We sell packing-line equipment from a catalogue to small food and dry-goods packers. Many of them still mark shipping cases by hand, so we need a floor-standing ink jet case coder with its controller, for use beside the conveyor they already have.

1. Volume is 200 a year for five years. Works cost is at most EUR 4,500 each, with EUR 10,000 for all tooling.
2. It prints text and codes at least 15 mm high on the side of a case, at belt speeds up to 50 m/min in either direction.
3. One person with hand tools sets the print line anywhere from 300 to 1,000 mm above the floor, the reach toward the case over at least 130 mm, and the tilt by at least 8 degrees each way.
4. Settings must hold when a stray case pushes the head sideways with 50 N, or a hand pushes the controller's front with 100 N.
5. The operator's touch screen moves up and down by at least 250 mm. A keyboard and a hand scanner (nose 80 mm wide, grip 32 mm) are kept beside it.
6. Anything standing on the floor takes up at most 650 x 650 mm of it, apart from what reaches over the belt, and is at most 1,550 mm high. The whole weighs at most 40 kg. Floors are concrete, may be drilled, and can be 20 mm out of level across half a metre.
7. The halls are dry, 5 to 40 °C, with cardboard dust. Equipment is wiped, not hosed.
8. It uses our oil-based ink in 60 ml bottles (M22 x 1.5 neck, 16 mm long, sprung valve). Priming is by hand at 0.2 bar, and drips must be caught.
9. Supply is 230 V through an IEC 60320 C14 inlet, averaging at most 60 W while printing. IEC 60204-1 applies, and live parts are reached only with a key or tool.
10. It connects to our belt encoder and line-stop signal (nine-pin D-sub each), a warning beacon (M12) and Ethernet.

The designer's answer:

**Two places to stand**

The belt moves the cases, so nothing in the coder has to move while it prints. The head is set for a case size and then has to stay put. Motors on height, reach and tilt would be convenient, but each adds a drive, a guide and wiring to a product with EUR 4,500 to spend. I make every axis hand-set and clamped.

One stand for screen and head would tie the operator to the belt's edge and pass every knock on the head to the screen. A bracket on the conveyor would need a version for each customer's frame. I choose two stands: a column for the controller and a tripod with a pole for the head.

Neither can stand free. A 50 N push on the head at 1.1 m is 55 N m. The head stand weighs roughly 9 kg, and its tipping edge is 245 x cos 60° = 122 mm from the pole, so it resists only about 11 N m that way. Feet wide enough to hold it would break the floor limit, so I anchor the pads. The pull at one foot is then 55 / 0.3675 = 150 N. On the column, 100 N at the door's top edge, 1.35 m up, gives 135 N m. The plate stands on shims at its anchors, 200 mm apart, so each of the front two is pulled with 135 / 0.2 / 2 = about 340 N.

A 7.94 mm base plate would bring the whole, with gas spring and shims, to about 41 kg. I make it 4.76 mm, which saves 2.3 kg. The front pair's 675 N pulls 55.6 mm from the socket's wall. On a strip only as wide as the socket that is 37.5 N m, or 112 MPa, and the door's top sways by 3 mm and springs back.

**Holding the head beside the belt**

The pole is 44.45 mm stainless tube with a 1.6 mm wall. At the highest setting the head is 875 mm above the hub, so 50 N gives 44 N m, or 20 MPa on a section modulus of 2,230 mm³. The pole alone bends about 1.2 mm. The arm is a solid 25.4 mm bar of 303. Fully out, the guard is 361 mm from the clamp's face, and 18 N m makes 11 MPa.

The grip matters more than the bars. Fully out, the guard is 391 mm from the pole along the arm, so the push tries to swing the arm with 20 N m. An M8 screw at 8 N m pulls 8 / (0.2 x 0.008) = 5,000 N. With friction of 0.15 on two sides at 22 mm radius, the clamp holds 33 N m, less what its own stiffness takes. That needs a test.

A single clamp for height and swing would drop the head whenever the swing is loosened. A separate split collar under the cross clamp carries the weight. A key screw in a closed keyway stops the arm from turning and gives it 150 mm of travel with an end at both sides. A 6 mm dowel in a 12.6 mm window limits the tilt to 10 degrees each way.

I order the polished tube between 44.3 and 44.6 mm, and a thick hub bored to 44.6 resists closing on the smallest. I relieve the hub's bore to 58 mm between two 20 mm lands, each with its own M6 pinch bolt. The legs are flat laser-cut plate, welded on, and the hub is honed after welding.

**A controller cabinet without tools to pay for**

A moulded enclosure would use up the tooling money several times over. The cabinet is 1.52 mm stainless sheet with a 1.9 mm door, laser-cut, folded and welded, which needs no tool and no paint that wiping could wear. Two flanges bolt it to an 80 mm slotted aluminium column. The slots give stepless height, where drilled tube would give steps. A small plate screwed to one slot stops the cabinet at the bottom of its travel, and the column's cap stops it at the top. With its four screws slack, though, about 16.5 kg of cabinet could drop up to 280 mm onto that plate, or a hand, so a gas spring beside the column carries it. Its rod points up, where a plain spring's seal runs dry and leaks, so I order one with a grease chamber at the seal. The spring has 300 mm of stroke and pushes with 140 N fully out and about 190 N pushed in, against the cabinet's 162 N. That leaves under 30 N for the hand at either end at 20 °C. In a 40 °C hall the pushed-in spring gives 190 x 313 / 293 = 203 N, which leaves about 41 N at the bottom, to be tried with the screws slack.

The scanner holster is the one moulding. Its round cup is awkward in sheet, and 1,000 pieces over five years share a simple two-plate tool.

A 10.1 inch panel computer sits behind 3.2 mm toughened glass. A 100 N push at the middle bends the pane about 0.16 x 100 x 192² / (70,000 x 3.2³) = 0.26 mm, and I leave 0.8 mm to the touch glass. Solid rubber behind the pane leads the push into the display frame. The latch turns only with an 8 mm square key, because mains lies behind the door. The inlet, the supply and the door each have their own earth stud.

A bare aluminium chassis plate carries the 24 V supply, terminals and three boards, for message timing, inputs and outputs, and the head's drive. It is wired on the bench and goes in with four screws.

**Ink that must stay in the nozzles**

I buy the print engine: 32 piezo channels over 19 mm, with a heater. It stands on a 3 mm phenolic plate, so that the aluminium head does not carry its warmth away. I estimate 10 W to hold 55 °C in a 5 °C hall, still to be tested.

If the ink stands above the nozzles, it runs out. The upturned bottle's mouth sets the level in a small reservoir, 8.5 mm below the lowest nozzle. When the bottle's air warms from 5 to 40 °C it pushes out up to 60 x 35 / 278 = 7.6 ml, and about 15 ml of room over the ink takes it. A bulb pump gives the priming pressure with the breather screwed shut. Seals and lines are FKM for the oil-based ink.

The nozzle face sits 2 mm behind the front of an anodised guard. The guard has 20 degree ramps that fall back 10 mm to each side, so a stray case slides past from either direction. Purged ink runs down a gutter into a tray with an 18 ml well. At 200 a year a die-casting tool for the head is out of reach, so its body, nose, guard and tray are milled.

An M18 photocell looks out under the tray and slides 20 mm upstream for either belt direction.

**Assembly and service**

The column stands in its anchored socket, and the finished cabinet bolts on. The gas spring goes on with the cabinet at its highest, where the spring is almost fully out, and then the column's cap. In the head, the reservoir goes in from the top and the engine from the front, then the ink tube, whose barbs are reached from the open top. The head then clamps to the arm. Its two cables unplug under the cabinet. Bottle changes need no tool.

**What each target gets**

- Cost: not costed, so neither EUR 4,500 each nor EUR 10,000 for tooling is shown; both need quotes before release. Hand-set axes, folded sheet and a single mould serve them.
- Print height: met, 19 mm for 15. Speed: 833 mm/s at 8 columns/mm asks 6.7 kHz of the engine, to be tested.
- Print line: met, 268 to 1,103 mm for 300 to 1,000. Reach: met, 150 mm for 130. Tilt: met, 10 degrees for 8.
- Holding at 50 N and 100 N: stresses stay below half the yield, but clamp grip is to be tested.
- Screen travel: met, 280 mm for 250. The keyboard pocket is on the cabinet's right wall, the scanner holster on its left. Both fit: the pocket is 115 mm inside for a 112 mm keyboard, the holster 94 mm for the 80 mm nose, with a 38 mm gap for the 32 mm grip.
- Floor space: met; the pads lie within a 590 mm circle, and the cabinet with its fittings is about 580 mm wide and, with the base, 410 mm deep, all under 650 mm. Height: met, 1,374 mm for 1,550.
- Mass: the parts add up to about 39 kg with gas spring and shims, only 1 kg under the limit, to be weighed.
- Levelling: met at the tripod, 30 mm a foot for 424 x 20 / 500 = 17 mm, though running all three in by over 25 mm lands the pole on the floor. The column needs shims under its plate, for up to 283 x 20 / 500 = 11 mm between diagonal anchors. They aren't in the model yet: twelve, slotted steel 50 mm square, four each of 1, 2 and 5 mm, 0.5 kg in all.
- Hall: the cabinet's side and bottom slots are open, so dust and inside temperature are to be tested. If dust gets in, the slots need a mesh like the fan's.
- Ink: the bottle fits, and drips fall into the tray. Priming at 0.2 bar is to be tested.
- Power: the 24 V loads total 62 W with the heater full on, and 52 W once it holds at 10 W. At an assumed 90 per cent supply efficiency that is 58 W, too close to 60 W to call met, so the average is to be tested, and a thicker engine insulator must cut the heater's share if it is over. Warm-up exceeds it.
- IEC 60204-1: the key latch and earthing serve it, to be tested. Live parts: met, behind the key latch and slots of at most 7 mm, too narrow for the 12 mm test finger.
- Connections: met, with a C14 inlet, two nine-pin D-subs and an M12 socket each for beacon and Ethernet.

One limit remains. The photocell looks 71 mm below the print line, so it misses a case when the print sits lower than that above the belt. This stays open: the buyer still has to say how low the print goes, and for less than 71 mm the bracket must carry the photocell higher, beside the head.

To be done next:

1. Try the gas spring with the cabinet's screws slack; release waits for this.
2. Weigh both stands; release waits for this too.
3. Get quotes for the works cost and the tooling; release waits for these as well.

design.py (build123d, millimetres) builds the pieces and their assembly, and ends with product, the parts list, where each made piece names the folder of its shop programs. Its other words: bodies: what moves as one, the first standing still; joins: how the copies of a body hold; joints: a tree, each at 0 in the pose drawn; after: joints that move first; holds_by: the pair that keeps a setting, or hand, or load; stops: copies that meet at the end of a range; cables: drawn only; order: each copy with the way it comes from, and how far; show: about six seconds of the product at work; stands: false if it is held, hung or bolted down; mounted: what a wall, door or bench holds; carries: the load of its use; yearly: how many are made in a year; spec: the ratings, loads, sizes and flows of such a product; turn: leaves its place by turning; tools: tool points with their payload. Part 1 of 3:

FILE: design.py
"""High-resolution ink jet case coder: a controller cabinet on a slotted column, and a print head on a tripod stand.

 Every axis is set by hand and clamped."""
import math

from build123d import *


# Stock sheet and plate
GAUGE_16, GAUGE_14, GAUGE_12, GAUGE_11, PLATE_5 = 1.52, 1.9, 2.66, 3.04, 4.76
T, DOOR_T = GAUGE_16, GAUGE_14  # folded pieces, with an inside radius of one thickness
FOLD = 2 * T  # outside radius of a fold
SEAM, RELIEF = 0.2, 1.6
CLEAR = {3: 3.4, 4: 4.5, 5: 5.5, 6: 6.6, 8: 9}  # clearance holes, ISO 273
CLINCH = {3: 4.2, 4: 5.4}  # holes for self-clinching nuts, of the hardened kind in stainless sheet
STANDOFF = {3: 4.2, 5: 7.1}  # holes for self-clinching standoffs
COUNTERBORE = {3: 6.5, 4: 8, 6: 11, 8: 14}  # for ISO 4762 and ISO 7380 heads
FLAT_HEAD = 6.72  # ISO 10642 M3
TAP_DRILL = {3: 2.5, 4: 3.3, 5: 4.2, 6: 5, 8: 6.8}
BLIND = {3: (7, 9), 6: (12, 15)}  # depths of thread and drill
LEAD_IN = 0.5

# Column stand
BASE, ANCHOR_PITCH, ANCHOR_D = 305, 200, 12  # holes for M10 floor anchors
SOCKET, SOCKET_WALL, SOCKET_R, SOCKET_L = 88.9, 3.2, 6.4, 203  # ASTM A500 tube, 81.1 inside at its least, with its seam in the front wall
SOCKET_SET_Z, SET_SCREW_L = 178, 20
SOCKET_SCREW_Z = (45, 165)  # in the rear wall
COLUMN, COLUMN_R, COLUMN_L = 80, 3, 1362
SLOT_PITCH, SLOT_W, SLOT_LIP = 40, 10, 4  # 40-series profile, slot 10
SLOT_ROOM, SLOT_KNEE, SLOT_DEPTH, SLOT_FLOOR = 20, 8, 14, 8
CORE_D, CORNER_VOID, PROFILE_WALL = 6.8, 5, 2.5
SLOT_NUT_L, SLOT_NUT_NECK, SLOT_NUT_BALL, CAP_THREAD = 20, 3, 5, 18
STOP_W, STOP_L, STOP_Z = 20, 26, 538
SPRING_X, SPRING_Z, SPRING_TUBE, SPRING_ROD = 58, 674, (18, 376), (8, 350)  # gas spring beside the column: diameters and lengths
SPRING_END, SPRING_STUD, SPRING_TAP = 16, 12, 15
SPRING_SIDE, SPRING_BACK = SPRING_X - COLUMN / 2, COLUMN / 2 - SLOT_PITCH / 2  # from its axis to the column's side, and to the flange

# Cabinet: x to the right, y up, z forward from the back wall
WIDTH, HEIGHT, DEPTH, CABINET_Z = 446, 481, 215, 1092.5
LIP = 15
GASKET_T, GASKET_GAP, GASKET_W = 6, 4.2, 8  # soft foam, 4 kPa at 30 per cent
SHELL_D = DEPTH - DOOR_T - GASKET_GAP
DOOR_W, DOOR_H, DOOR_RETURN = 452, 487, 16
FLANGE_W, FLANGE_OUT, FLANGE_LAP, FLANGE_R = 314, 30, 25, 20
FLANGE_HOLE_Y, FLANGE_HOLES = 15, ((SLOT_PITCH / 2, CLEAR[8]), (SPRING_X, CLEAR[8]), (141, CLEAR[8]))
VENT_L, VENT_W, VENT_PITCH, VENT_COUNT, VENT_AT = 51, 6, 19, 5, (-38, 79)
HOLSTER_AT, HOLSTER_R, HOLSTER_OUT, HOLSTER_WALL, HOLSTER_BLEND = (114, 85), 50, 66, 3, 5
HOLSTER_EDGE = ((78, -8), (78, 2), (23, 15), (18, 47), (-6, HOLSTER_OUT + 1))  # height, stand-out
HOLSTER_GAP, HOLSTER_THROAT, HOLSTER_BACK, HOLSTER_DRAFT, HOLSTER_MOUTH = 38, -17, 22, 3, 84
HOLSTER_SCREWS, HOLSTER_HOLE, HOLSTER_RIM = (-24, 10), 5, 15
EARTH_AT, DOOR_EARTH_AT = [(x, -212) for x in (-55, -120, 150)], (180, -190)  # a stud each for inlet, supply and door
EARTH_LOOP = 80  # the door's earth wire hangs slack with the door wide open
WALL_SADDLE_AT, DOOR_SADDLE_AT, SADDLE_H = (0, 89), ((150, -45), (150, -75)), 26
POCKET_AT, POCKET_W, POCKET_H, POCKET_D, POCKET_FLANGE = (-150, 82), 118, 150, 22, 16  # outside, on the right wall
KEYBOARD = (282, 112, 18)  # it stands on end in its pocket
DATA_SOCKET_AT = [(-185, z) for z in (50, 90, 130)]  # keyboard, hand scanner and network, under the pocket
HINGE_L, HINGE_T, HINGE_D, HINGE_PIN, HINGE_KNUCKLES, HINGE_LEAVES = 220, 2, 6.6, 3, 11, (30, 14)
HINGE_OFF, HINGE_Z, HINGE_Y, HINGE_OPEN = (DOOR_W - WIDTH) / 4 + HINGE_T, DEPTH - DOOR_RETURN - 4, (-125, 125), 180
HINGE_X, HINGE_SCREW_BACK, HINGE_SCREW_PITCH, HINGE_SCREW_COUNT = WIDTH / 2 + HINGE_OFF, 9, 48, 5

# Bottom and top panels: x to the right (on the top one to the left), y back from the back wall, z inward
FAN_AT, FAN, FAN_T, FAN_PITCH = (-176, -107), 80, 25, 71.5  # 80 mm fan
GRILLE_D, GRILLE_W, GRILLE_PITCH, GRILLE_COUNT = 76, 6, 8.5, 9
FILTER, FILTER_WINDOW, FILTER_CORNER, MESH_T = 84, 72, 8, 0.5
SWITCH_AT, SWITCH_CUT = (-92, -122), (12.9, 19.2)
INLET_AT, INLET_CUT, INLET_PITCH = (-85, -65), (28, 32), 42  # IEC 60320 C14
HEAD_SOCKET_AT, SENSOR_SOCKET_AT, BEACON_SOCKET_AT = (-37, -61), (-58, -146), (203, -160)
SOCKET_BARREL, SOCKET_TAIL, PLUG_L, M16_HOLE = 12, 10, 36, 16.3  # M23 and M12 round connectors
INLET_TABS, SWITCH_TABS, RECEPTACLE_L = (-9, 0, 9), (-3.5, 3.5), 20  # DIN 46244 tabs, 6.3 and 4.8 wide
DSUB_AT, DSUB_CUT, DSUB_PITCH = ((22, -100), (42, -100)), (10.4, 19.2), 25  # DE-9; the plug's shell enters the cut-out
SLOT_ROW_AT, SLOT_ROW_PITCH, SLOT_ROW_COUNT, SLOT_ROW_L, SLOT_ROW_W = (114, -112), 20, 6, 64, 7

# Door
WINDOW_AT, WINDOW_W, WINDOW_H = (8, 104), 275, 192
PANE_T, PANE_LAP, PANE_GASKET, PANE_SEAT, BUSH_L, SCREEN_GAP = 3.2, 8, 2, 1.5, 6, 0.8
FRAME_W, FRAME_H, FRAME_Y = 324, 228, 96
BUSH_PITCH = (306, 104)
SCREEN_W, SCREEN_H, SCREEN_Y, EAR_PITCH = 224, 126, 72, 90
COMPUTER_W, COMPUTER_H, COMPUTER_T, EAR_T = 262, 172, 36, 2
LATCH_AT, LATCH_D, LATCH_HOLE, LATCH_SCREW_PITCH = (-185, 152), 61, 43, 52
KEY_SQUARE, KEY_WELL = 8, 16  # for a cabinet key, square 8
CAM_REACH, CAM_W, CAM_SQUARE, CAM_RAMP, CUP_DEPTH, CUP_FLOOR = 31, 18, 7, (4.5, 2), 5, -3.5
CAM_Z = SHELL_D - T - DEPTH  # the cam's face, behind the lip
GUIDE_AT, GUIDE_PITCH = (-180, 212), (32, 13)
GUIDE_W, GUIDE_H, GUIDE_T, GUIDE_R, GUIDE_RAMP = 46, 25, 12, 3, 2

# Chassis
CHASSIS_Y, CHASSIS_W, CHASSIS_H, CHASSIS_Z, CHASSIS_PITCH = 15, 380, 390, 12, (350, 360)
SUPPLY_AT, SUPPLY, SUPPLY_PITCH = (-125, -25), (97, 159, 30), (66, 110)
RAIL_AT, RAIL_L, RAIL_PITCH, TERMINAL_W, TERMINAL_COUNT = (-125, 115), 90, 70, 6.2, 6  # EN 60715 rail, 35 x 7.5
DUCT_AT, DUCT_W, DUCT_L, DUCT_PITCH, DUCT_SLOT_PITCH = ((-45, 0), (145, 0)), 25, 320, 240, 20
BOARD_T, BOARD_LIFT, BOARD_HOLE, BOARD_EDGE, BOARD_KEY = 1.6, 10, 3.2, 5, 12
BOARDS = {"processor": ((50, 125), (100, 76)), "interface": ((50, 10), (120, 100)), "drive": ((50, -105), (110, 76))}  # place, size
PLUGS = {
    "processor": {"interface": (-15, -31), "drive": (43, 0), "computer": (15, 31)},
    "interface": {"power": (-53, 22), "fan": (-53, -5), "beacon": (-53, -22), "processor": (15, 43), "photocell": (53, 26), "encoder": (53, 8), "line": (53, -16)},
    "drive": {"power": (-48, 8), "processor": (48, 3), "head": (10, -31)},
}

# Tripod stand
POLE_X, POLE_D, POLE_WALL, POLE_FOOT = 435, 44.45, 1.6, 25  # ASTM A554 polished tube, ordered 44.3 to 44.6 across
POLE_L = 1105
POLE_BORE, SLIT = 44.6, 2
HUB_D, HUB_L, HUB_Z, HUB_SLIT_ANGLE = 68, 96, 137, 312
HUB_LAND, HUB_RELIEF = 20, 58
PINCH_X, PINCH_SEAT, PINCH_Z, PINCH_DEPTHS = 28, 9, (HUB_LAND / 2, HUB_L - HUB_LAND / 2), (10, 12)
LEG_ANGLES, FOOT_CIRCLE, LEG_INSET = (30, 150, 270), 490, 4
BOSS_D, BOSS_L, BOSS_Z, BOSS_THREAD, BOSS_BORE = 22, 64, 85, 24, 12.5
PAD_D, FOOT_L, FOOT_NECK, FOOT_PITCH, LOCKNUT_H = 100, 115, 44, 1.75, 10.8
PAD_HOLE_PITCH, PAD_BOSS_D, PAD_BOSS_H = 70, 22, 17  # two holes for M8 floor anchors
POLE_CAP_D, POLE_CAP_T, POLE_CAP_PLUG, POLE_CAP_FIT, CAP_PIN, CAP_PIN_L, CAP_PIN_HOLE = 50, 6, 20, 40.8, 4, 16, 4.3
CAP_PIN_AT = (0, POLE_D / 2, -POLE_CAP_PLUG / 2)
COLLAR_D, COLLAR_T, COLLAR_EAR_W, COLLAR_EAR, COLLAR_SCREW, COLLAR_SEAT = 60, 18, 24, 45, 36, 10

# Arm: x along it, toward the cases
ARM_Z, ARM_SWING, ARM_OFFSET = 1062, -35, 40
ARM_D, ARM_BORE, ARM_TAIL, ARM_END = 25.4, 25.5, -72, 166
ARM_IN, ARM_OUT, KEYWAY_W, KEYWAY_DEPTH = 110, 40, 6.35, 3.5
KEYWAY_X, KEYWAY_L = (ARM_IN - ARM_OUT) / 2, ARM_IN + ARM_OUT + 6  # for the M6 key screw
CROSS_W, CROSS_H, CROSS_R, CROSS_Y = 60, 44, 8, (-34, 84)
CROSS_ARM_SCREW, CROSS_POLE_SCREW, CROSS_SEAT = -23, 73, 13
ROLL_X, ROLL_T, ROLL_W, ROLL_H, ROLL_R = 145, 22, 38, 68, 4
ROLL_SCREW, ROLL_MOUNT, ROLL_MOUNT_PITCH, ROLL_SEAT = 23, -24, 20, 15.5
ROLL_RANGE, ROLL_PIN, ROLL_PIN_L, ROLL_WINDOW = 10, 6, 16, (12.6, 6.4)

# Print head: x from its rear face toward the cases
HEAD_L, HEAD_W, HEAD_TOP, HEAD_BOTTOM, HEAD_R, HEAD_TAIL, HEAD_CHIN = 128, 100, 22, -53, 4, 28, 18
HEAD_WALL, HEAD_REAR, HEAD_FRONT, HEAD_FLOOR, ROOM_R = 5, 19, 8, -47, 12
COVER_SCREWS = [(x, side * y) for x, y in ((10, 20), (122, 44)) for side in (-1, 1)]
BOTTLE_X, BOTTLE_D, BOTTLE_TOP = 69, 42, 64
BOTTLE_NECK, NECK_L, NECK_CORD, NECK_GROOVE, NECK_GROOVE_DEPTH = 22, 16, 1.5, 26.4, 1.15
VALVE_SEAT, OPENER_D, OPENER_L, OPENER_Z = 2, 4, 26, 3  # the pin is pressed to the end of its reamed hole, and lifts the bottle's valve by 3
GLAND_AT, GLAND_TAIL, HEAD_CABLE = (107, -28), 8, 8
PRIMER_AT, BREATHER_AT, AIR_BARB_L = (70, -HEAD_W / 2, -26), (97, -HEAD_W / 2, -26), 9
NOZZLE_Z, NOSE_W, NOSE_H, NOSE_L, NOSE_R = -5, 70, 46, 43, 6
NOSE_ROOM, NOSE_WINDOW, NOSE_WALL, NOSE_SCREW_PITCH, NOSE_SEAT = (48, 34, 7), (22, 30, 4), 5, 59, 38.5
GUARD_T, GUARD_FLAT, GUARD_RAMP, GUARD_BEVEL, GUARD_SKIN = 13, 15, 20, 8, 4  # ramps of 20 degrees reach 10 behind the face
GUARD_SLOT, GUARD_PITCH, GUARD_SEAT, NOZZLE_RECESS = (8, 25, 2), (58, 32), 2, 2  # a case that rides on the guard has the least print gap
ENGINE_SEAT, ENGINE_BODY, ENGINE_TIP, ENGINE_FLANGE, ENGINE_PASSAGE = (44, 30, 6), (20, 28, 4), (6.5, 23.5, 1), 4, 22
ENGINE_SCREWS, ENGINE_PINS, ENGINE_INLET, ENGINE_SOCKET = ((16, 8), (-16, -8)), ((-16, 5), (16, -5)), -4, 7
ENGINE_PLUG_X, ENGINE_PLUGS, ENGINE_PLUG_H = 113, {"head": (2.5, (10, 5)), "float": (-3.5, (5, 3))}, 4  # place across the head, size
INSULATOR_T, NOZZLE_SEAL_T, NOZZLE_SEAL_GAP = 3, 3, 2.1
TANK_X, TANK_L, TANK_W, TANK_H, TANK_WALL, TANK_R, TANK_PITCH = 62, 58, 56, 34, 5, 5, (48, 46)
TANK_ROOM = (TANK_L - 2 * TANK_WALL, TANK_W - 2 * TANK_WALL, 16)
TANK_FLOOR, TANK_OUTLET, LID_T, LID_GASKET, GASKET_LAND, SEAL_DEPTH, SEAL_W = 9, 13, 6, 1.5, 2, 1.2, 3
BOTTLE_AT = (BOTTLE_X - TANK_X, 0)
FLOAT_AT, VENT_BARB_AT, TEE_BRANCH, TEE_H = (-12, 12), (-19, 0), 8, 16  # the vent lies under the roll axis, 9 above the ink at full roll
FLOAT_STEM, FLOAT_LEAD_Z, VENT_LINE_Z = 23, 1, 20
RISER_X, BARB_ROOTS, BARB_L, TUBE_STRAIGHT = 99, (5, 2.5), 6, 14  # the barbs of filter and engine point the same way
TRAY_X, TRAY_T, TRAY_R, TRAY_SETBACK = 96, 8, 5.5, 1
WELL_X, WELL_WALL, WELL_DEPTH, PAD_T = 132, 1.5, 6, 5
TRAY_SCREW_X, TRAY_SCREW_PITCH, TRAY_SEAT = 108, 50, 4.5
BRACKET_X, BRACKET_L, BRACKET_W, BRACKET_TAB, BRACKET_R = 48, 72, 70, 37, 12
PHOTOCELL_DROP, PHOTOCELL_LEAD = 23, 20  # upstream of the nozzles, to either side in its slot

X, Y, Z = Vector(1, 0, 0), Vector(0, 1, 0), Vector(0, 0, 1)
ON_FLOOR = (Align.CENTER, Align.CENTER, Align.MIN)
CUT = Mode.SUBTRACT


def grid(pitch, counts=(2, 2), centre=(0, 0)):
    """The points of an even pattern about a centre."""
    return [(centre[0] + (i - (counts[0] - 1) / 2) * pitch[0], centre[1] + (j - (counts[1] - 1) / 2) * pitch[1]) for i in range(counts[0]) for j in range(counts[1])]


def pair_x(pitch, centre=(0, 0)):
    return grid((pitch, 0), (2, 1), centre)


def pair_y(pitch, centre=(0, 0)):
    return grid((0, pitch), (1, 2), centre)


def board_holes(name):
    """Four holes, one of them set in so that the board fits one way only."""
    width, height = BOARDS[name][1]
    (x, y), *others = grid((width - 2 * BOARD_EDGE, height - 2 * BOARD_EDGE))
    return [(x + BOARD_KEY, y), *others]


# Hole patterns
SLOTS = (-SLOT_PITCH / 2, SLOT_PITCH / 2)
CORES = grid((SLOT_PITCH, SLOT_PITCH))
CAP_SCREWS = pair_x(SLOT_PITCH, (0, SLOTS[0]))
FAN_SCREWS = grid((FAN_PITCH, FAN_PITCH), centre=FAN_AT)
INLET_SCREWS = pair_y(INLET_PITCH, INLET_AT)
DSUB_SCREWS = [p for at in DSUB_AT for p in pair_y(DSUB_PITCH, at)]
LEAF_HOLES = grid((HINGE_SCREW_PITCH, 0), (HINGE_SCREW_COUNT, 1), (0, -HINGE_SCREW_BACK))
HINGE_SCREWS = [(middle + y, HINGE_Z + z) for middle in HINGE_Y for y, z in LEAF_HOLES]
HOLSTER_SEAT = Rot(-HOLSTER_DRAFT, 0, 0)  # its drafted back
HOLSTER_NUTS = [(HOLSTER_AT[0] + y, HOLSTER_AT[1]) for y in HOLSTER_SCREWS]
BUSHES = grid(BUSH_PITCH, (2, 3), (WINDOW_AT[0], FRAME_Y))
EARS = grid((BUSH_PITCH[0], EAR_PITCH), centre=(WINDOW_AT[0], SCREEN_Y))
LATCH_SCREWS = pair_y(LATCH_SCREW_PITCH, LATCH_AT)
GUIDE_SCREWS = grid(GUIDE_PITCH, centre=GUIDE_AT)
CHASSIS_POSTS = grid(CHASSIS_PITCH, centre=(0, CHASSIS_Y))
SUPPLY_SCREWS = grid(SUPPLY_PITCH, centre=SUPPLY_AT)
RAIL_SCREWS = pair_x(RAIL_PITCH, RAIL_AT)
DUCT_SCREWS = [p for at in DUCT_AT for p in pair_y(DUCT_PITCH, at)]
BOARD_POSTS = [(at[0] + x, at[1] + y) for name, (at, _) in BOARDS.items() for x, y in board_holes(name)]
TANK_SCREWS = grid(TANK_PITCH, centre=(TANK_X, 0))
TRAY_SCREWS = pair_y(TRAY_SCREW_PITCH, (TRAY_SCREW_X, 0))
HEAD_MOUNTS = pair_x(ROLL_MOUNT_PITCH, (0, ROLL_MOUNT))


# Features, added to the part that is being built
def seat(at, way, across=None):
    """A place whose z points the given way."""
    return Location(Plane(at, x_dir=across, z_dir=way))


def block(xs, ys, zs, mode=Mode.ADD):
    with Locations((sum(xs) / 2, sum(ys) / 2, sum(zs) / 2)):
        Box(abs(xs[1] - xs[0]), abs(ys[1] - ys[0]), abs(zs[1] - zs[0]), mode=mode)


def span(size):
    return -size / 2, size / 2


def rod(at, way, d, length, mode=Mode.ADD):
    with Locations(seat(at, way)):
        Cylinder(d / 2, length, align=ON_FLOOR, mode=mode)


def discs(d, z0, z1, points=((0, 0),), mode=Mode.ADD):
    with Locations(*[(x, y, min(z0, z1)) for x, y in points]):
        Cylinder(d / 2, abs(z1 - z0), align=ON_FLOOR, mode=mode)


def holes(d, z0, z1, points=((0, 0),)):
    discs(d, z0, z1, points, CUT)


def slab(width, height, radius, z0, z1, at=(0, 0), mode=Mode.ADD):
    with BuildSketch(Plane.XY.offset(z0), mode=Mode.PRIVATE) as outline:
        with Locations(at):
            RectangleRounded(width, height, radius)
    extrude(outline.sketch, amount=z1 - z0, mode=mode)


def hexagon(flats, z0, z1, mode=Mode.ADD):
    with BuildSketch(Plane.XY.offset(z0), mode=Mode.PRIVATE) as outline:
        RegularPolygon(flats / 2, 6, major_radius=False)
    extrude(outline.sketch, amount=z1 - z0, mode=mode)


def folded(plane, line, length, thickness=T):
    """A folded strip: line is the middle of the sheet, with sharp corners; it runs half the length to each side of the plane."""
    with BuildSketch(plane, mode=Mode.PRIVATE) as section:
        with BuildLine():
            FilletPolyline(*line, radius=1.5 * thickness)
        trace(line_width=thickness)
    extrude(section.sketch, amount=length / 2, both=True)


def tap_blind(points, way, d):
    for at in points:
        for size, depth in zip((d, TAP_DRILL[d]), BLIND[d]):
            rod(at, way, size, depth, CUT)


def pinch_hole(at, way, d, head, depths=(CROSS_W,)):
    """For a screw across a slit: counterbored and clear on the side of its head, tapped on the other."""
    for size, depth in zip((d, TAP_DRILL[d]), depths):
        rod(at, -way, size, depth, CUT)
    rod(at, way, CLEAR[d], head, CUT)
    rod(at + way * head, way, COUNTERBORE[d], CROSS_W, CUT)


def barb(at, way, d):
    """The ridge at a spigot's tip that keeps a tube on."""
    with Locations(seat(at, -way)):
        Cone(d / 2, 0.6 * d, 2, align=ON_FLOOR)


def rims(part, d):
    """The round edges of that diameter."""
    return part.edges().filter_by(GeomType.CIRCLE).filter_by(lambda e: abs(2 * e.radius - d) < 1e-4)


# Column stand
def make_base_plate():
    with BuildPart() as p:
        slab(BASE, BASE, 2, 0, PLATE_5)
        holes(ANCHOR_D, 0, PLATE_5, grid((ANCHOR_PITCH, ANCHOR_PITCH)))
        holes(ANCHOR_D, 0, PLATE_5)  # drain under the column
    return p.part


def make_column_socket():
    with BuildPart() as p:
        slab(SOCKET, SOCKET, SOCKET_R, 0, SOCKET_L)
        inside = SOCKET - 2 * SOCKET_WALL
        slab(inside, inside, SOCKET_R - SOCKET_WALL, 0, SOCKET_L, mode=CUT)
        for x in SLOTS:
            for z in SOCKET_SCREW_Z:
                rod((x, SOCKET / 2, z), -Y, CLEAR[8], SOCKET_WALL, CUT)
            rod((x, -SOCKET / 2, SOCKET_SET_Z), Y, 8, SOCKET_WALL, CUT)
    return p.part


def make_column():
    face, core = COLUMN / 2, SLOT_DEPTH
    flank = [(SLOT_W / 2, 0), (SLOT_W / 2, SLOT_LIP), (SLOT_ROOM / 2, SLOT_LIP), (SLOT_ROOM / 2, SLOT_KNEE), (SLOT_FLOOR / 2, SLOT_DEPTH)]
    neck = (SLOT_PITCH - SLOT_ROOM) / 2 - PROFILE_WALL
    void = [(neck, PROFILE_WALL), (neck, SLOT_KNEE + 1), (core, SLOT_KNEE + 1 + core - neck), (core, face)]
    with BuildPart() as p:
        with BuildSketch():
            RectangleRounded(COLUMN, COLUMN, COLUMN_R)
            with PolarLocations(0, 4):
                for middle, side in ((SLOTS[0], flank), (SLOTS[1], flank), (0, void)):
                    Polygon(*[(middle - x, face - d) for x, d in side], *[(middle + x, face - d) for x, d in side[::-1]], align=None, mode=CUT)
            with Locations(*CORES):
                Circle(CORE_D / 2, mode=CUT)
            corners = COLUMN - 2 * PROFILE_WALL - CORNER_VOID
            with GridLocations(corners, corners, 2, 2):
                RectangleRounded(CORNER_VOID, CORNER_VOID, 1, mode=CUT)
        extrude(amount=COLUMN_L)
        holes(8, COLUMN_L - CAP_THREAD, COLUMN_L, CAP_SCREWS)
    return p.part


def make_column_cap():
    with BuildPart() as p:
        slab(COLUMN, COLUMN, COLUMN_R, 0, GAUGE_11)
        holes(CLEAR[8], 0, GAUGE_11, CAP_SCREWS)
    return p.part


def make_column_stop():
    with BuildPart() as p:
        slab(STOP_W, STOP_L, 2, 0, GAUGE_11)
        holes(CLEAR[8], 0, GAUGE_11)
    return p.part


# Cabinet
def make_cabinet_shell():
    side, lip, front = (WIDTH - T) / 2, WIDTH / 2 - LIP, SHELL_D - T / 2
    with BuildPart() as p:
        folded(Plane.XZ, [(-lip, front), (-side, front), (-side, T / 2), (side, T / 2), (side, front), (lip, front)], HEIGHT - 2 * T)
        holes(STANDOFF[5], 0, T, CHASSIS_POSTS)
        holes(5, 0, T, EARTH_AT)
        with BuildSketch(Plane.YZ.offset(-WIDTH / 2)):
            with Locations(*grid((VENT_PITCH, 0), (VENT_COUNT, 1), VENT_AT)):
                SlotOverall(VENT_L, VENT_W, rotation=90)
            with Locations(*HOLSTER_NUTS):
                Circle(CLINCH[4] / 2)
        extrude(amount=T, mode=CUT)
        for y, z in HINGE_SCREWS:
            rod((WIDTH / 2, y, z), -X, CLINCH[3], T, CUT)
        for y, z in DATA_SOCKET_AT:
            rod((WIDTH / 2, y, z), -X, M16_HOLE, T, CUT)
    return p.part


def end_panel():
    """A plate over the shell's end, with a lip for the door gasket."""
    lip_w, front = WIDTH - 2 * (LIP + SEAM), T / 2 - SHELL_D
    slab(WIDTH, SHELL_D, FOLD, 0, T, (0, -SHELL_D / 2))
    block(span(lip_w + 2 * RELIEF), (-SHELL_D, FOLD + RELIEF - SHELL_D), (0, T), CUT)
    folded(Plane.YZ, [(front, LIP), (front, T / 2), (front + LIP, T / 2)], lip_w)


def make_top_panel():
    with BuildPart() as p:
        end_panel()
        holes(M16_HOLE, 0, T, [BEACON_SOCKET_AT])
    return p.part


def make_bottom_panel():
    with BuildPart() as p:
        end_panel()
        with BuildSketch():
            for x, y in grid((GRILLE_PITCH, 0), (GRILLE_COUNT, 1), FAN_AT):
                with Locations((x, y)):
                    SlotOverall(round(2 * math.sqrt((GRILLE_D / 2) ** 2 - (x - FAN_AT[0]) ** 2)), GRILLE_W, rotation=90)
            with Locations(*grid((SLOT_ROW_PITCH, 0), (SLOT_ROW_COUNT, 1), SLOT_ROW_AT)):
                SlotOverall(SLOT_ROW_L, SLOT_ROW_W, rotation=90)
            for points, size in (([SWITCH_AT], SWITCH_CUT), ([INLET_AT], INLET_CUT), (DSUB_AT, DSUB_CUT)):
                with Locations(*points):
                    Rectangle(*size)
        extrude(amount=T, mode=CUT)
        holes(CLEAR[4], 0, T, FAN_SCREWS)
        holes(CLINCH[3], 0, T, INLET_SCREWS)
        holes(CLEAR[3], 0, T, DSUB_SCREWS)
        holes(20.3, 0, T, [HEAD_SOCKET_AT])
        holes(M16_HOLE, 0, T, [SENSOR_SOCKET_AT])
    return p.part


def make_mounting_flange():
    with BuildPart() as p:
        block(span(FLANGE_W), (-FLANGE_LAP, FLANGE_OUT), (0, GAUGE_12))
        fillet(p.edges().filter_by(Axis.Z).group_by(Axis.Y)[-1], FLANGE_R)
        fillet(p.edges().filter_by(Axis.Z).group_by(Axis.Y)[0], 2)
        for x, d in FLANGE_HOLES:
            holes(d, 0, GAUGE_12, pair_x(2 * x, (0, FLANGE_HOLE_Y)))
    return p.part


def make_door():
    """The outer face lies at z = 0."""
    x, y, fold = (DOOR_W - DOOR_T) / 2, (DOOR_H - DOOR_T) / 2, 2 * DOOR_T
    with BuildPart() as p:
        folded(Plane.XZ, [(-x, -DOOR_RETURN), (-x, -DOOR_T / 2), (x, -DOOR_T / 2), (x, -DOOR_RETURN)], DOOR_H - 2 * (fold + RELIEF / 2), DOOR_T)
        folded(Plane.YZ, [(-y, -DOOR_RETURN), (-y, -DOOR_T / 2), (y, -DOOR_T / 2), (y, -DOOR_RETURN)], DOOR_W - 2 * (fold + RELIEF / 2), DOOR_T)
        for side in (-1, 1):  # ears for the corners, which are welded shut and ground but drawn as folded
            block((side * (x - DOOR_T / 2), side * (x + DOOR_T / 2)), span(DOOR_H - 2 * (DOOR_T + SEAM)), (-DOOR_RETURN, -fold - RELIEF))
            block(span(DOOR_W - 2 * (DOOR_T + SEAM)), (side * (y - DOOR_T / 2), side * (y + DOOR_T / 2)), (-DOOR_RETURN, -fold - RELIEF))
        slab(WINDOW_W, WINDOW_H, 3, -DOOR_T, 0, WINDOW_AT, CUT)
        holes(LATCH_HOLE, -DOOR_T, 0, [LATCH_AT])
        holes(CLINCH[3], -DOOR_T, 0, LATCH_SCREWS)
        holes(CLEAR[4], -DOOR_T, 0, GUIDE_SCREWS)
    return p.part


def make_door_gasket():
    width, height = WIDTH - 6, HEIGHT - 6
    with BuildPart() as p:
        slab(width, height, 4, 0, GASKET_T)
        slab(width - 2 * GASKET_W, height - 2 * GASKET_W, 2, 0, GASKET_T, mode=CUT)
    return p.part


def window_border(thickness):
    with BuildPart() as p:
        slab(WINDOW_W + 2 * PANE_LAP, WINDOW_H + 2 * PANE_LAP, 3, 0, thickness)
        slab(WINDOW_W, WINDOW_H, 3, 0, thickness, mode=CUT)
    return p.part


def make_window_gasket():
    return window_border(PANE_GASKET)


def make_window_seat():
    """Solid rubber behind the pane: it leads a push on the glass into the frame, past the display."""
    return window_border(PANE_SEAT)


def make_display_frame():
    """The dark border behind the window: it clamps the pane and carries the panel computer."""
    with BuildPart() as p:
        slab(FRAME_W, FRAME_H, 5, 0, GAUGE_14, (WINDOW_AT[0], FRAME_Y))
        slab(SCREEN_W, SCREEN_H, 1, 0, GAUGE_14, (WINDOW_AT[0], SCREEN_Y), CUT)
        holes(5, 0, GAUGE_14, BUSHES)
        holes(CLINCH[4], 0, GAUGE_14, EARS)
    return p.part


def make_door_guide():
    """It enters under the top lip, so that the shut door can't be levered up."""
    with BuildPart() as p:
        slab(GUIDE_W, GUIDE_H, GUIDE_R, 0, GUIDE_T)
        chamfer(p.edges().group_by(Axis.Z)[-1], GUIDE_RAMP)
        holes(4, 0, GUIDE_T, grid(GUIDE_PITCH))
    return p.part


def make_keyboard_pocket():
    """Its flanges lie on z = 0, and its floor at y = 0."""
    side, tip, front = (POCKET_W - T) / 2, POCKET_W / 2 + POCKET_FLANGE, T / 2 - POCKET_D
    start = FOLD + RELIEF / 2
    with BuildPart() as p:
        hat = [(-tip, -T / 2), (-side, -T / 2), (-side, front), (side, front), (side, -T / 2), (tip, -T / 2)]
        folded(Plane.XZ.offset(-(POCKET_H + start) / 2), hat, POCKET_H - start)
        folded(Plane.YZ, [(T / 2, -FOLD), (T / 2, front), (LIP, front)], POCKET_W - 2 * start)
    return p.part


def drafted_u(radius, y):
    """A half circle about that height, with flanks that open upward by the mould's draft."""
    lean = math.radians(HOLSTER_DRAFT)
    foot = Vector(radius * math.cos(lean), y - radius * math.sin(lean))
    top = foot.X + (HOLSTER_MOUTH - foot.Y) * math.tan(lean)
    with BuildSketch(mode=Mode.PRIVATE) as u:
        with BuildLine():
            ThreePointArc(foot, (0, y - radius), (-foot.X, foot.Y))
            Polyline((-foot.X, foot.Y), (-top, HOLSTER_MOUTH), (top, HOLSTER_MOUTH), foot)
        make_face()
    return u.sketch


def holster_form(inset):
    """The cup as a solid, so far under its skin."""
    outline, slope = drafted_u(HOLSTER_R - inset, 0), math.tan(math.radians(HOLSTER_DRAFT))
    ends = (-HOLSTER_MOUTH, HOLSTER_MOUTH)
    with BuildPart(mode=Mode.PRIVATE) as p:
        extrude(outline, amount=2 * HOLSTER_OUT, both=True)
        with BuildSketch(Plane.YZ):
            Polygon(*[(y, inset - y * slope) for y in ends], *[(y, HOLSTER_OUT - inset + y * slope) for y in ends[::-1]], align=None)
        extrude(amount=2 * HOLSTER_R, both=True, mode=Mode.INTERSECT)
        for side, radius in ((-1, HOLSTER_BLEND - inset), (0, HOLSTER_WALL / 2)):
            fillet(p.faces().sort_by(Axis.Z)[side].edges().sort_by(Axis.Y)[:-1], radius)
    return p.part


def holster_mouth():
    """The room above the cup's rim."""
    far, (tip, _), (lip, _) = 1.5 * HOLSTER_MOUTH, HOLSTER_EDGE[0], HOLSTER_EDGE[-1]
    with BuildPart(mode=Mode.PRIVATE) as p:
        with BuildSketch(Plane.YZ):
            Polygon(*HOLSTER_EDGE[::-1], (tip, -far), (far, -far), (far, far), (lip, far), align=None)
        extrude(amount=far, both=True)
    return p.part


def holster_moulding():
    """A cup for a hand scanner, with a gap for its grip: y up, z out from the cabinet's side."""
    skin, room, gap = holster_form(0), holster_form(HOLSTER_WALL), drafted_u(HOLSTER_GAP / 2, HOLSTER_THROAT)
    between, mouth = drafted_u(HOLSTER_R - HOLSTER_RIM, 0), holster_mouth()
    with BuildPart(mode=Mode.PRIVATE) as p:
        add(skin)
        add([room, mouth], mode=CUT)
        extrude(Pos(0, 0, HOLSTER_OUT) * gap, amount=HOLSTER_OUT / 2, both=True, mode=CUT)
        with BuildSketch():
            add(between)
            with Locations((0, HOLSTER_BACK)):
                Rectangle(2 * HOLSTER_R, HOLSTER_MOUTH, align=(Align.CENTER, Align.MIN), mode=Mode.INTERSECT)
        extrude(amount=HOLSTER_OUT / 2, both=True, mode=CUT)
    return p.part


def make_scanner_holster():
    moulding = holster_moulding()
    with BuildPart() as p:
        add(moulding)
        with Locations(*[HOLSTER_SEAT * Pos(0, y) for y in HOLSTER_SCREWS]):
            Cylinder(HOLSTER_HOLE / 2, 4 * HOLSTER_WALL, mode=CUT)
    return p.part


def make_filter_frame():
    with BuildPart() as p:
        slab(FILTER, FILTER, 3, 0, T)
        with BuildSketch() as window:
            Rectangle(FILTER_WINDOW, FILTER_WINDOW)
            chamfer(window.vertices(), FILTER_CORNER)
        extrude(amount=T, mode=CUT)
        holes(CLEAR[4], 0, T, grid((FAN_PITCH, FAN_PITCH)))
    return p.part


def make_chassis_plate():
    with BuildPart() as p:
        slab(CHASSIS_W, CHASSIS_H, 6, 0, GAUGE_14)
        holes(6, 0, GAUGE_14, grid(CHASSIS_PITCH))
        holes(CLEAR[4], 0, GAUGE_14, SUPPLY_SCREWS)
        holes(CLINCH[4], 0, GAUGE_14, RAIL_SCREWS + DUCT_SCREWS)
        holes(STANDOFF[3], 0, GAUGE_14, BOARD_POSTS)
    return p.part


def bare_board(name):
    with BuildPart() as p:
        Box(*BOARDS[name][1], BOARD_T, align=ON_FLOOR)
        holes(BOARD_HOLE, 0, BOARD_T, board_holes(name))
    return p.part


def make_processor_board():
    return bare_board("processor")


def make_interface_board():
    return bare_board("interface")


def make_drive_board():
    return bare_board("drive")


# Tripod stand
def make_tripod_hub():
    """Its bore is relieved between two lands, so that the pinch bolts can draw it shut on the smallest tube."""
    with BuildPart() as p:
        discs(HUB_D, 0, HUB_L)
        holes(POLE_BORE, 0, HUB_L)
        holes(HUB_RELIEF, HUB_LAND, HUB_L - HUB_LAND)
        chamfer(rims(p, HUB_D) + rims(p, POLE_BORE), LEAD_IN)
        block((0, HUB_D), span(SLIT), (0, HUB_L), CUT)
        for z in PINCH_Z:
            pinch_hole(Vector(PINCH_X, 0, z), Y, 6, PINCH_SEAT, PINCH_DEPTHS)
    return p.part


def make_tripod_leg():
    """x runs out from the pole's axis, y up from the floor."""
    root, tip = HUB_D / 2, (FOOT_CIRCLE - BOSS_D) / 2
    with BuildPart() as p:
        with BuildSketch():
            Polygon((root, HUB_Z + LEG_INSET), (tip, BOSS_Z + LEG_INSET), (tip, BOSS_Z + BOSS_L - LEG_INSET), (root, HUB_Z + HUB_L - LEG_INSET), align=None)
        extrude(amount=PLATE_5)
    return p.part


def make_foot_boss():
    with BuildPart() as p:
        discs(BOSS_D, 0, BOSS_L)
        chamfer(rims(p, BOSS_D), LEAD_IN)
        holes(12, 0, BOSS_THREAD)
        holes(BOSS_BORE, BOSS_THREAD, BOSS_L)
    return p.part


def make_pole():
    with BuildPart() as p:
        discs(POLE_D, 0, POLE_L)
        holes(POLE_D - 2 * POLE_WALL, 0, POLE_L)
        rod(Z * POLE_L + CAP_PIN_AT, -Y, CAP_PIN_HOLE, POLE_D / 2, CUT)
    return p.part


def make_pole_cap():
    with BuildPart() as p:
        discs(POLE_CAP_D, 0, POLE_CAP_T)
        discs(POLE_CAP_FIT, -POLE_CAP_PLUG, 0)
        chamfer(p.edges().group_by(Axis.Z)[0] + p.edges().group_by(Axis.Z)[-1], 2 * LEAD_IN)
        rod(CAP_PIN_AT, -Y, CAP_PIN, POLE_D, CUT)
    return p.part


def collar_plan():
    with BuildSketch(mode=Mode.PRIVATE) as plan:
        Circle(COLLAR_D / 2)
        Rectangle(COLLAR_EAR, COLLAR_EAR_W, align=(Align.MIN, Align.CENTER))
        fillet(plan.vertices().group_by(Axis.X)[-2], 8)
        fillet(plan.vertices().group_by(Axis.X)[-1], 2)
    return plan.sketch


def make_height_collar():
    plan = collar_plan()
    with BuildPart() as p:
        extrude(plan, amount=COLLAR_T)
        holes(POLE_BORE, 0, COLLAR_T)
        chamfer(rims(p, POLE_BORE), LEAD_IN)
        block((0, COLLAR_EAR), span(SLIT), (0, COLLAR_T), CUT)
        pinch_hole(Vector(COLLAR_SCREW, 0, COLLAR_T / 2), Y, 6, COLLAR_SEAT)
    return p.part


def make_cross_clamp():
    """The arm's bore lies along x through the origin, the pole's upright beside it."""
    with BuildPart() as p:
        slab(CROSS_W, CROSS_Y[1] - CROSS_Y[0], CROSS_R, *span(CROSS_H), (0, sum(CROSS_Y) / 2))
        holes(POLE_BORE, *span(CROSS_H), [(0, ARM_OFFSET)])
        rod((-CROSS_W / 2, 0, 0), X, ARM_BORE, CROSS_W, CUT)
        chamfer(rims(p, POLE_BORE) + rims(p, ARM_BORE).group_by(Axis.X)[-1], LEAD_IN)
        block(span(SLIT), (ARM_OFFSET, CROSS_Y[1]), span(CROSS_H), CUT)
        block(span(CROSS_W), (CROSS_Y[0], 0), span(SLIT), CUT)
        for y, way in ((CROSS_ARM_SCREW, Z), (CROSS_POLE_SCREW, X)):
            pinch_hole(Y * y, way, 8, CROSS_SEAT)
        holes(6, 0, CROSS_H)
    return p.part


def make_arm():
    with BuildPart() as p:
        rod((ARM_TAIL, 0, 0), X, ARM_D, ARM_END - ARM_TAIL)
        chamfer(rims(p, ARM_D), 2 * LEAD_IN)
        with BuildSketch(Plane.XY.offset(ARM_D / 2)):
            with Locations((KEYWAY_X, 0)):
                SlotOverall(KEYWAY_L, KEYWAY_W)
        extrude(amount=-KEYWAY_DEPTH, mode=CUT)
        rod((ROLL_X + ROLL_T / 2, ARM_D / 2, 0), -Y, ROLL_PIN, ARM_D, CUT)
    return p.part


def make_head_clamp():
    """z runs back along the arm from the face that carries the head; y is up."""
    with BuildPart() as p:
        slab(ROLL_W, ROLL_H, ROLL_R, 0, ROLL_T)
        holes(ARM_BORE, 0, ROLL_T)
        chamfer(rims(p, ARM_BORE), LEAD_IN)
        block(span(SLIT), (0, ROLL_H), (0, ROLL_T), CUT)
        holes(CLEAR[6], 0, ROLL_T, HEAD_MOUNTS)
        holes(COUNTERBORE[6], ROLL_SEAT, ROLL_T, HEAD_MOUNTS)
        rod((0, ROLL_SCREW, ROLL_T / 2), X, CLEAR[6], ROLL_W, CUT)
        rod((0, ROLL_SCREW, ROLL_T / 2), -X, 6, ROLL_W, CUT)
        with BuildSketch(Plane.YZ):
            with Locations((0, ROLL_T / 2)):
                SlotOverall(*ROLL_WINDOW)
        extrude(amount=ROLL_W, mode=CUT)
    return p.part


# Print head
def head_plan(rear, front, inset, radius):
    """The head seen from above, with its tapered tail."""
    half = HEAD_W / 2 - inset
    shoulder = HEAD_TAIL + inset * (math.sqrt(2) - 1)
    tail = half - shoulder + rear
    with BuildSketch(mode=Mode.PRIVATE) as plan:
        Polygon((rear, -tail), (shoulder, -half), (front, -half), (front, half), (shoulder, half), (rear, tail), align=None)
        fillet(plan.vertices(), radius)
    return plan.sketch


def make_head_housing():
    outside = Pos(0, 0, HEAD_BOTTOM) * head_plan(0, HEAD_L, 0, HEAD_R)
    room = Pos(0, 0, HEAD_FLOOR) * head_plan(HEAD_REAR, HEAD_L - HEAD_FRONT, HEAD_WALL, ROOM_R)
    with BuildPart() as p:
        extrude(outside, amount=HEAD_TOP - HEAD_BOTTOM)
        extrude(room, amount=HEAD_TOP - HEAD_FLOOR, mode=CUT)
        with BuildSketch(Plane.XZ):
            Polygon((0, HEAD_BOTTOM), (HEAD_CHIN, HEAD_BOTTOM), (0, HEAD_BOTTOM + HEAD_CHIN), align=None)
        extrude(amount=HEAD_W, both=True, mode=CUT)
        tap_blind([(x, y, HEAD_TOP) for x, y in COVER_SCREWS], -Z, 3)
        holes(4, HEAD_BOTTOM, HEAD_FLOOR, TANK_SCREWS + TRAY_SCREWS)
        tap_blind([(0, y, z) for y, z in HEAD_MOUNTS], X, 6)
        for d, points in ((ENGINE_PASSAGE, [(0, 0)]), (3, ENGINE_SCREWS + ENGINE_PINS), (4, pair_x(NOSE_SCREW_PITCH))):
            for y, z in points:
                rod((HEAD_L, y, NOZZLE_Z + z), -X, d, HEAD_FRONT, CUT)
        rod(PRIMER_AT, Y, 12, HEAD_WALL, CUT)
        rod(BREATHER_AT, Y, 8, HEAD_WALL, CUT)
    return p.part


def make_head_cover():
    plan = head_plan(0, HEAD_L, 0, HEAD_R)
    with BuildPart() as p:
        extrude(plan, amount=GAUGE_11)
        holes(CLEAR[3], 0, GAUGE_11, COVER_SCREWS)
        holes(BOTTLE_D + 2, 0, GAUGE_11, [(BOTTLE_X, 0)])
        holes(M16_HOLE, 0, GAUGE_11, [GLAND_AT])
    return p.part


def make_head_nose():
    """z runs from the housing toward the cases; y is up."""
    with BuildPart() as p:
        slab(NOSE_W, NOSE_H, NOSE_R, 0, NOSE_L)
        slab(*NOSE_ROOM, 0, NOSE_L - NOSE_WALL, mode=CUT)
        slab(*NOSE_WINDOW, 0, NOSE_L, mode=CUT)
        holes(CLEAR[4], 0, NOSE_L, pair_x(NOSE_SCREW_PITCH))
        holes(COUNTERBORE[4], NOSE_SEAT, NOSE_L, pair_x(NOSE_SCREW_PITCH))
        tap_blind([(x, y, NOSE_L) for x, y in grid(GUARD_PITCH)], -Z, 3)
    return p.part


def ramp_depth(width):
    """How far a ramp falls back over that width."""
    return width * math.tan(math.radians(GUARD_RAMP))


def make_nozzle_guard():
    """A skid with a ramp to each side. Purged ink runs down its gutter, and back along the bevel to drip well inside the tray."""
    side, flat, bottom = NOSE_W / 2, GUARD_FLAT / 2, -NOSE_H / 2
    edge = GUARD_T - ramp_depth(side - flat)
    with BuildPart() as p:
        slab(NOSE_W, NOSE_H, NOSE_R, 0, GUARD_T)
        with BuildSketch(Plane.XZ):
            Polygon((flat, GUARD_T), (side, edge), (side, GUARD_T), align=None)
            mirror(about=Plane.YZ)
        extrude(amount=NOSE_H, both=True, mode=CUT)
        with BuildSketch(Plane.YZ):
            Polygon((bottom, GUARD_T - GUARD_BEVEL), (bottom + GUARD_BEVEL, GUARD_T), (bottom, GUARD_T), align=None)
        extrude(amount=NOSE_W, both=True, mode=CUT)
        slab(*NOSE_WINDOW, 0, GUARD_T - GUARD_SKIN, mode=CUT)
        slab(*GUARD_SLOT, 0, GUARD_T, mode=CUT)
        block(span(GUARD_SLOT[0]), (bottom, 0), (GUARD_T - NOZZLE_RECESS, GUARD_T), CUT)
        holes(CLEAR[3], 0, GUARD_T, grid(GUARD_PITCH))
        holes(COUNTERBORE[3], GUARD_SEAT, GUARD_T, grid(GUARD_PITCH))
    return p.part


def make_nozzle_seal():
    with BuildPart() as p:
        slab(*ENGINE_BODY, 0, NOZZLE_SEAL_T)
        slab(*ENGINE_TIP, 0, NOZZLE_SEAL_T, mode=CUT)
    return p.part


def make_engine_insulator():
    """It keeps the heater's warmth in the engine: 0.2 W/K in all, or 10 W for 55 C in a hall at 5 C."""
    with BuildPart() as p:
        slab(*ENGINE_SEAT, 0, INSULATOR_T)
        holes(ENGINE_PASSAGE, 0, INSULATOR_T)
        holes(CLEAR[3], 0, INSULATOR_T, ENGINE_SCREWS + ENGINE_PINS)
    return p.part


def tray_plan(rear, inset):
    """The tray seen from above: its front follows the guard's ramps, a little behind them."""
    front, side = HEAD_L + NOSE_L + GUARD_T - TRAY_SETBACK - inset, NOSE_W / 2 - inset
    flat = GUARD_FLAT / 2 - inset * math.tan(math.radians(GUARD_RAMP / 2))
    shoulder = front - ramp_depth(side - flat)
    with BuildSketch(mode=Mode.PRIVATE) as plan:
        Polygon((rear, -side), (shoulder, -side), (front, -flat), (front, flat), (shoulder, side), (rear, side), align=None)
        fillet(plan.vertices(), TRAY_R - inset)
    return plan.sketch


def make_drip_tray():
    """It lies under z = 0."""
    outline, well = tray_plan(TRAY_X, 0), tray_plan(WELL_X, WELL_WALL)
    with BuildPart() as p:
        extrude(outline, amount=-TRAY_T)
        extrude(well, amount=-WELL_DEPTH, mode=CUT)
        holes(CLEAR[4], -TRAY_T, 0, TRAY_SCREWS)
        holes(COUNTERBORE[4], -TRAY_T, -TRAY_SEAT, TRAY_SCREWS)
    return p.part


def make_drip_pad():
    outline = tray_plan(WELL_X + 0.5, WELL_WALL + 0.5)
    with BuildPart() as p:
        extrude(outline, amount=PAD_T)
    return p.part


def make_photocell_bracket():
    """It lies under z = 0, with its tab at x = 0."""
    with BuildPart() as p:
        folded(Plane.XZ, [(T / 2, -BRACKET_TAB), (T / 2, -T / 2), (BRACKET_L, -T / 2)], BRACKET_W)
        fillet(p.edges().filter_by(Axis.X).group_by(Axis.Z)[0] + p.edges().filter_by(Axis.Z).group_by(Axis.X)[-1], BRACKET_R)
        with BuildSketch(Plane.YZ):
            with Locations((0, -PHOTOCELL_DROP)):
                SlotCenterToCenter(2 * PHOTOCELL_LEAD, 18.4)  # M18 x 1 sensor
        extrude(amount=T, mode=CUT)
        holes(CLEAR[4], -T, 0, [(x - BRACKET_X, y) for x, y in TRAY_SCREWS])
    return p.part


def round_room(by):
    """Length, width and corner radius so far outside the ink's room."""
    length, width, radius = TANK_ROOM
    return length + 2 * by, width + 2 * by, radius + by


def make_ink_reservoir():
    """The lid seats on its rim, and the gasket lies in a step inside the screws. The room over the ink takes what the bottle returns after priming."""
    with BuildPart() as p:
        slab(TANK_L, TANK_W, TANK_R, 0, TANK_H)
        slab(*TANK_ROOM, TANK_FLOOR, TANK_H, mode=CUT)
        slab(*round_room(SEAL_W), TANK_H - SEAL_DEPTH, TANK_H, mode=CUT)
        holes(CLEAR[4], 0, TANK_H, grid(TANK_PITCH))
        rod((TANK_L / 2, 0, TANK_OUTLET), -X, 6, TANK_WALL, CUT)
        holes(OPENER_D, OPENER_Z, TANK_FLOOR, [BOTTLE_AT])
        holes(OPENER_D - 0.2, OPENER_Z - 0.6, TANK_FLOOR, [BOTTLE_AT])
    return p.part


def make_reservoir_gasket():
    """Squeezed by a fifth, it fills 83 per cent of its step."""
    with BuildPart() as p:
        slab(*round_room(SEAL_W), 0, LID_GASKET)
        slab(*round_room(SEAL_W - GASKET_LAND), 0, LID_GASKET, mode=CUT)
    return p.part


def make_reservoir_lid():
    with BuildPart() as p:
        slab(TANK_L, TANK_W, TANK_R, 0, LID_T)
        holes(CLEAR[4], 0, LID_T, grid(TANK_PITCH))
        holes(BOTTLE_NECK, 0, LID_T, [BOTTLE_AT])
        holes(NECK_GROOVE, LID_T - NECK_GROOVE_DEPTH, LID_T, [BOTTLE_AT])
        holes(8, 0, LID_T, [FLOAT_AT])
        holes(5, 0, LID_T, [VENT_BARB_AT])
    return p.part


# Standard parts
def cap_screw(d, length):
    """ISO 4762."""
    head, key = {3: (5.5, 2.5), 4: (7, 3), 6: (10, 5), 8: (13, 6)}[d]
    with BuildPart() as p:
        discs(head, 0, d)
        chamfer(p.edges().group_by(Axis.Z)[-1], d / 10)
        discs(d, -length, 0)
        hexagon(key, d / 2, d, CUT)
    return p.part

def button_screw(d, length):
    """ISO 7380."""
    head, key = {3: (5.7, 2), 4: (7.6, 2.5), 5: (9.5, 3), 8: (14, 5)}[d]
    high = 0.55 * d
    with BuildPart() as p:
        with BuildSketch(Plane.XZ):
            with BuildLine():
                Polyline((head / 4, high), (0, high), (0, -length), (d / 2, -length), (d / 2, 0), (head / 2, 0), (head / 2, high / 5))
                RadiusArc((head / 4, high), (head / 2, high / 5), head * 0.6)
            make_face()
        revolve(axis=Axis.Z)
        hexagon(key, high / 3, high, CUT)
    return p.part


def countersunk_screw(d, length):
    """ISO 10642."""
    with BuildPart() as p:
        Cone(d / 2, 1.12 * d, 0.62 * d, align=(Align.CENTER, Align.CENTER, Align.MAX))
        discs(d, -length, 0)
        hexagon(2, -0.44 * d, 0, CUT)
    return p.part


def set_screw(d, length):
    """ISO 4026."""
    with BuildPart() as p:
        discs(d, -length, 0)
        chamfer(p.edges().group_by(Axis.Z)[0], 0.6)
        hexagon(d / 2, -d, 0, CUT)
    return p.part


def o_ring(bore, cord):
    with BuildPart() as p:
        Torus((bore + cord) / 2, cord / 2)
    return p.part


def nut(d, flats, high):
    with BuildPart() as p:
        hexagon(flats, 0, high)
        holes(d, 0, high)
    return p.part


def sleeve(bore, outside, length):
    with BuildPart() as p:
        discs(outside, 0, length)
        holes(bore, 0, length)
    return p.part


def pin(d, length):
    with BuildPart() as p:
        discs(d, 0, length)
        chamfer(p.edges().group_by(Axis.Z)[-1], d / 10)
    return p.part


def clinch_nut(d):
    outside, high = {3: (6.3, 1.5), 4: (7.9, 2)}[d]
    with BuildPart() as p:
        discs(outside, 0, high)
        discs(CLINCH[d], -0.9, 0)
        holes(d, -0.9, high)
    return p.part


def make_slot_nut():
    """z = 0 bears under the slot's lips; the sprung ball presses on the slot's floor, so that the nut stays where it is put."""
    with BuildPart() as p:
        block(span(19), span(SLOT_NUT_L), (-7, 0))
        chamfer(p.edges().filter_by(Axis.Y).group_by(Axis.Z)[0], 3.5)
        block(span(SLOT_W - 0.4), span(SLOT_NUT_L), (0, SLOT_NUT_NECK))
        with Locations((0, SLOT_NUT_BALL / 2 + 0.5 - SLOT_NUT_L / 2, SLOT_LIP - SLOT_DEPTH + SLOT_NUT_BALL / 2)):
            Sphere(SLOT_NUT_BALL / 2)
        holes(8, -7, SLOT_NUT_NECK)
    return p.part


def make_gas_spring_tube():
    """z runs up its axis; the stud at its foot screws into a nut in the column's side slot."""
    d, top = SPRING_TUBE
    with BuildPart() as p:
        discs(d, 0, top)
        rod((SPRING_SIDE, 0, 0), -X, SPRING_END, SPRING_SIDE + SPRING_END / 2)
        rod((SPRING_SIDE, 0, 0), X, 8, SPRING_STUD)
        holes(SPRING_ROD[0] + 0.1, SPRING_END, top)
    return p.part


def make_gas_spring_rod():
    """Its end is tapped for a screw through the cabinet's upper flange."""
    d, length = SPRING_ROD
    with BuildPart() as p:
        discs(d, -length, 0)
        rod((0, -SPRING_BACK, 0), Y, SPRING_END, SPRING_BACK + SPRING_END / 2)
        rod((0, -SPRING_BACK, 0), Y, 8, SPRING_TAP, CUT)
    return p.part


def make_levelling_foot():
    """The stem swivels in its anchored pad; the two are drawn as one"""
    with BuildPart() as p:
        with BuildSketch(Plane.XZ):
            with BuildLine():
                Polyline((13, 20), (11, 32), (0, 32), (0, 0), (PAD_D / 2, 0), (PAD_D / 2, 7))
                RadiusArc((13, 20), (PAD_D / 2, 7), 70)
            make_face()
        revolve(axis=Axis.Z)
        discs(PAD_BOSS_D, 0, PAD_BOSS_H, pair_x(PAD_HOLE_PITCH))
        holes(CLEAR[8], 0, PAD_BOSS_H, pair_x(PAD_HOLE_PITCH))
        hexagon(17, 32, FOOT_NECK)
        discs(12, FOOT_NECK, FOOT_L)
    return p.part


def hinge_leaf(first, xs, width):
    """A leaf with every other knuckle; the pin lies along y."""
    pitch = HINGE_L / HINGE_KNUCKLES
    block(xs, span(HINGE_L), (math.copysign(HINGE_D / 2 + 0.3, width), width))
    for _, y in grid((0, pitch), (1, HINGE_KNUCKLES))[first::2]:
        a, b = (y + end for end in span(pitch - 0.1))
        rod((0, a, 0), Y, HINGE_D, b - a)
        block(xs, (a, b), (0, width))


def make_hinge_frame_leaf():
    with BuildPart() as p:
        hinge_leaf(0, (-HINGE_OFF, HINGE_T - HINGE_OFF), -HINGE_LEAVES[0])
        rod((0, -HINGE_L / 2, 0), Y, HINGE_PIN, HINGE_L)
        with Locations(*[seat((HINGE_T - HINGE_OFF, y, z), X) for y, z in LEAF_HOLES]):
            CounterSinkHole(CLEAR[3] / 2, FLAT_HEAD / 2, HINGE_T, counter_sink_angle=90)
    return p.part


def make_hinge_door_leaf():
    with BuildPart() as p:
        hinge_leaf(1, (DOOR_W / 2 - HINGE_X, HINGE_OFF - HINGE_T), HINGE_LEAVES[1])
        rod((0, -HINGE_L / 2, 0), Y, HINGE_PIN + 0.1, HINGE_L, CUT)
    return p.part


def make_latch_cup():
    with BuildPart() as p:
        discs(LATCH_D, 0, 2.5)
        chamfer(p.edges().group_by(Axis.Z)[-1], 0.8)
        discs(LATCH_HOLE - 0.4, -CUP_DEPTH, 0)
        holes(39, CUP_FLOOR, 2.5)
        holes(10.1, -CUP_DEPTH, 0)
        with Locations(*[(x, y, 2.5) for x, y in pair_y(LATCH_SCREW_PITCH)]):
            CounterSinkHole(CLEAR[3] / 2, FLAT_HEAD / 2, counter_sink_angle=90)
    return p.part


def make_latch_handle():
    """Only a key turns it: its square lies sunk in a round boss."""
    with BuildPart() as p:
        discs(30, CUP_FLOOR, -2)
        discs(KEY_WELL + 6, -2, 3.5)
        holes(KEY_WELL, -2, 3.5)
        block(span(KEY_SQUARE), span(KEY_SQUARE), (-2, 3.5))
        discs(10, CAM_Z, CUP_FLOOR)
        block(span(CAM_SQUARE), span(CAM_SQUARE), (CAM_Z - 2.5, CAM_Z))
        holes(4, CAM_Z - 2.5, 0)
    return p.part


def make_latch_cam():
    with BuildPart() as p:
        slab(CAM_REACH + CAM_W / 2, CAM_W, 5, 0, GAUGE_12, ((CAM_W / 2 - CAM_REACH) / 2, 0))
        face = p.faces().sort_by(Axis.Z)[-1]
        chamfer(face.edges(), *CAM_RAMP, reference=face)
        block(span(CAM_SQUARE + 0.2), span(CAM_SQUARE + 0.2), (0, GAUGE_12), CUT)
    return p.part


def make_window_pane():
    with BuildPart() as p:
        slab(WINDOW_W + 2 * PANE_LAP, WINDOW_H + 2 * PANE_LAP, 3, 0, PANE_T)
    return p.part


def make_panel_computer():
    """Its ears lie under z = 0, and its touch glass stands up to the pane."""
    with BuildPart() as p:
        slab(COMPUTER_W, COMPUTER_H, 6, -COMPUTER_T, 0)
        with Locations(*[(x, y, -COMPUTER_T) for x, y in grid((10, 0), (23, 1))]):
            Box(6, COMPUTER_H, 7, align=ON_FLOOR, mode=CUT)
        slab(SCREEN_W - 1, SCREEN_H - 1, 1, 0, GAUGE_14 + PANE_SEAT - SCREEN_GAP)
        for at in pair_y(EAR_PITCH):
            slab(BUSH_PITCH[0] + 12, 14, 3, -EAR_T, 0, at)
        holes(CLEAR[4], -EAR_T, 0, grid((BUSH_PITCH[0], EAR_PITCH)))
        for x, _ in grid((40, 0), (6, 1)):  # ports
            block((x - 10, x + 10), (-COMPUTER_H / 2 - 5, -COMPUTER_H / 2), (-23, -13))
    return p.part


def make_keyboard():
    width, height, thick = KEYBOARD
    with BuildPart() as p:
        slab(width, height, 5, 0, thick - 4)
        with Locations(*[(x, y, thick - 4) for x, y in grid((19, 19), (14, 5))]):
            Box(16, 16, 4, align=ON_FLOOR)
    return p.part


SUPPLY_TERMINALS = {name: (x, 7 - SUPPLY[1] / 2, 18) for name, (x, _) in zip(("L", "N", "PE", "0V", "24V"), grid((12, 0), (5, 1)))}
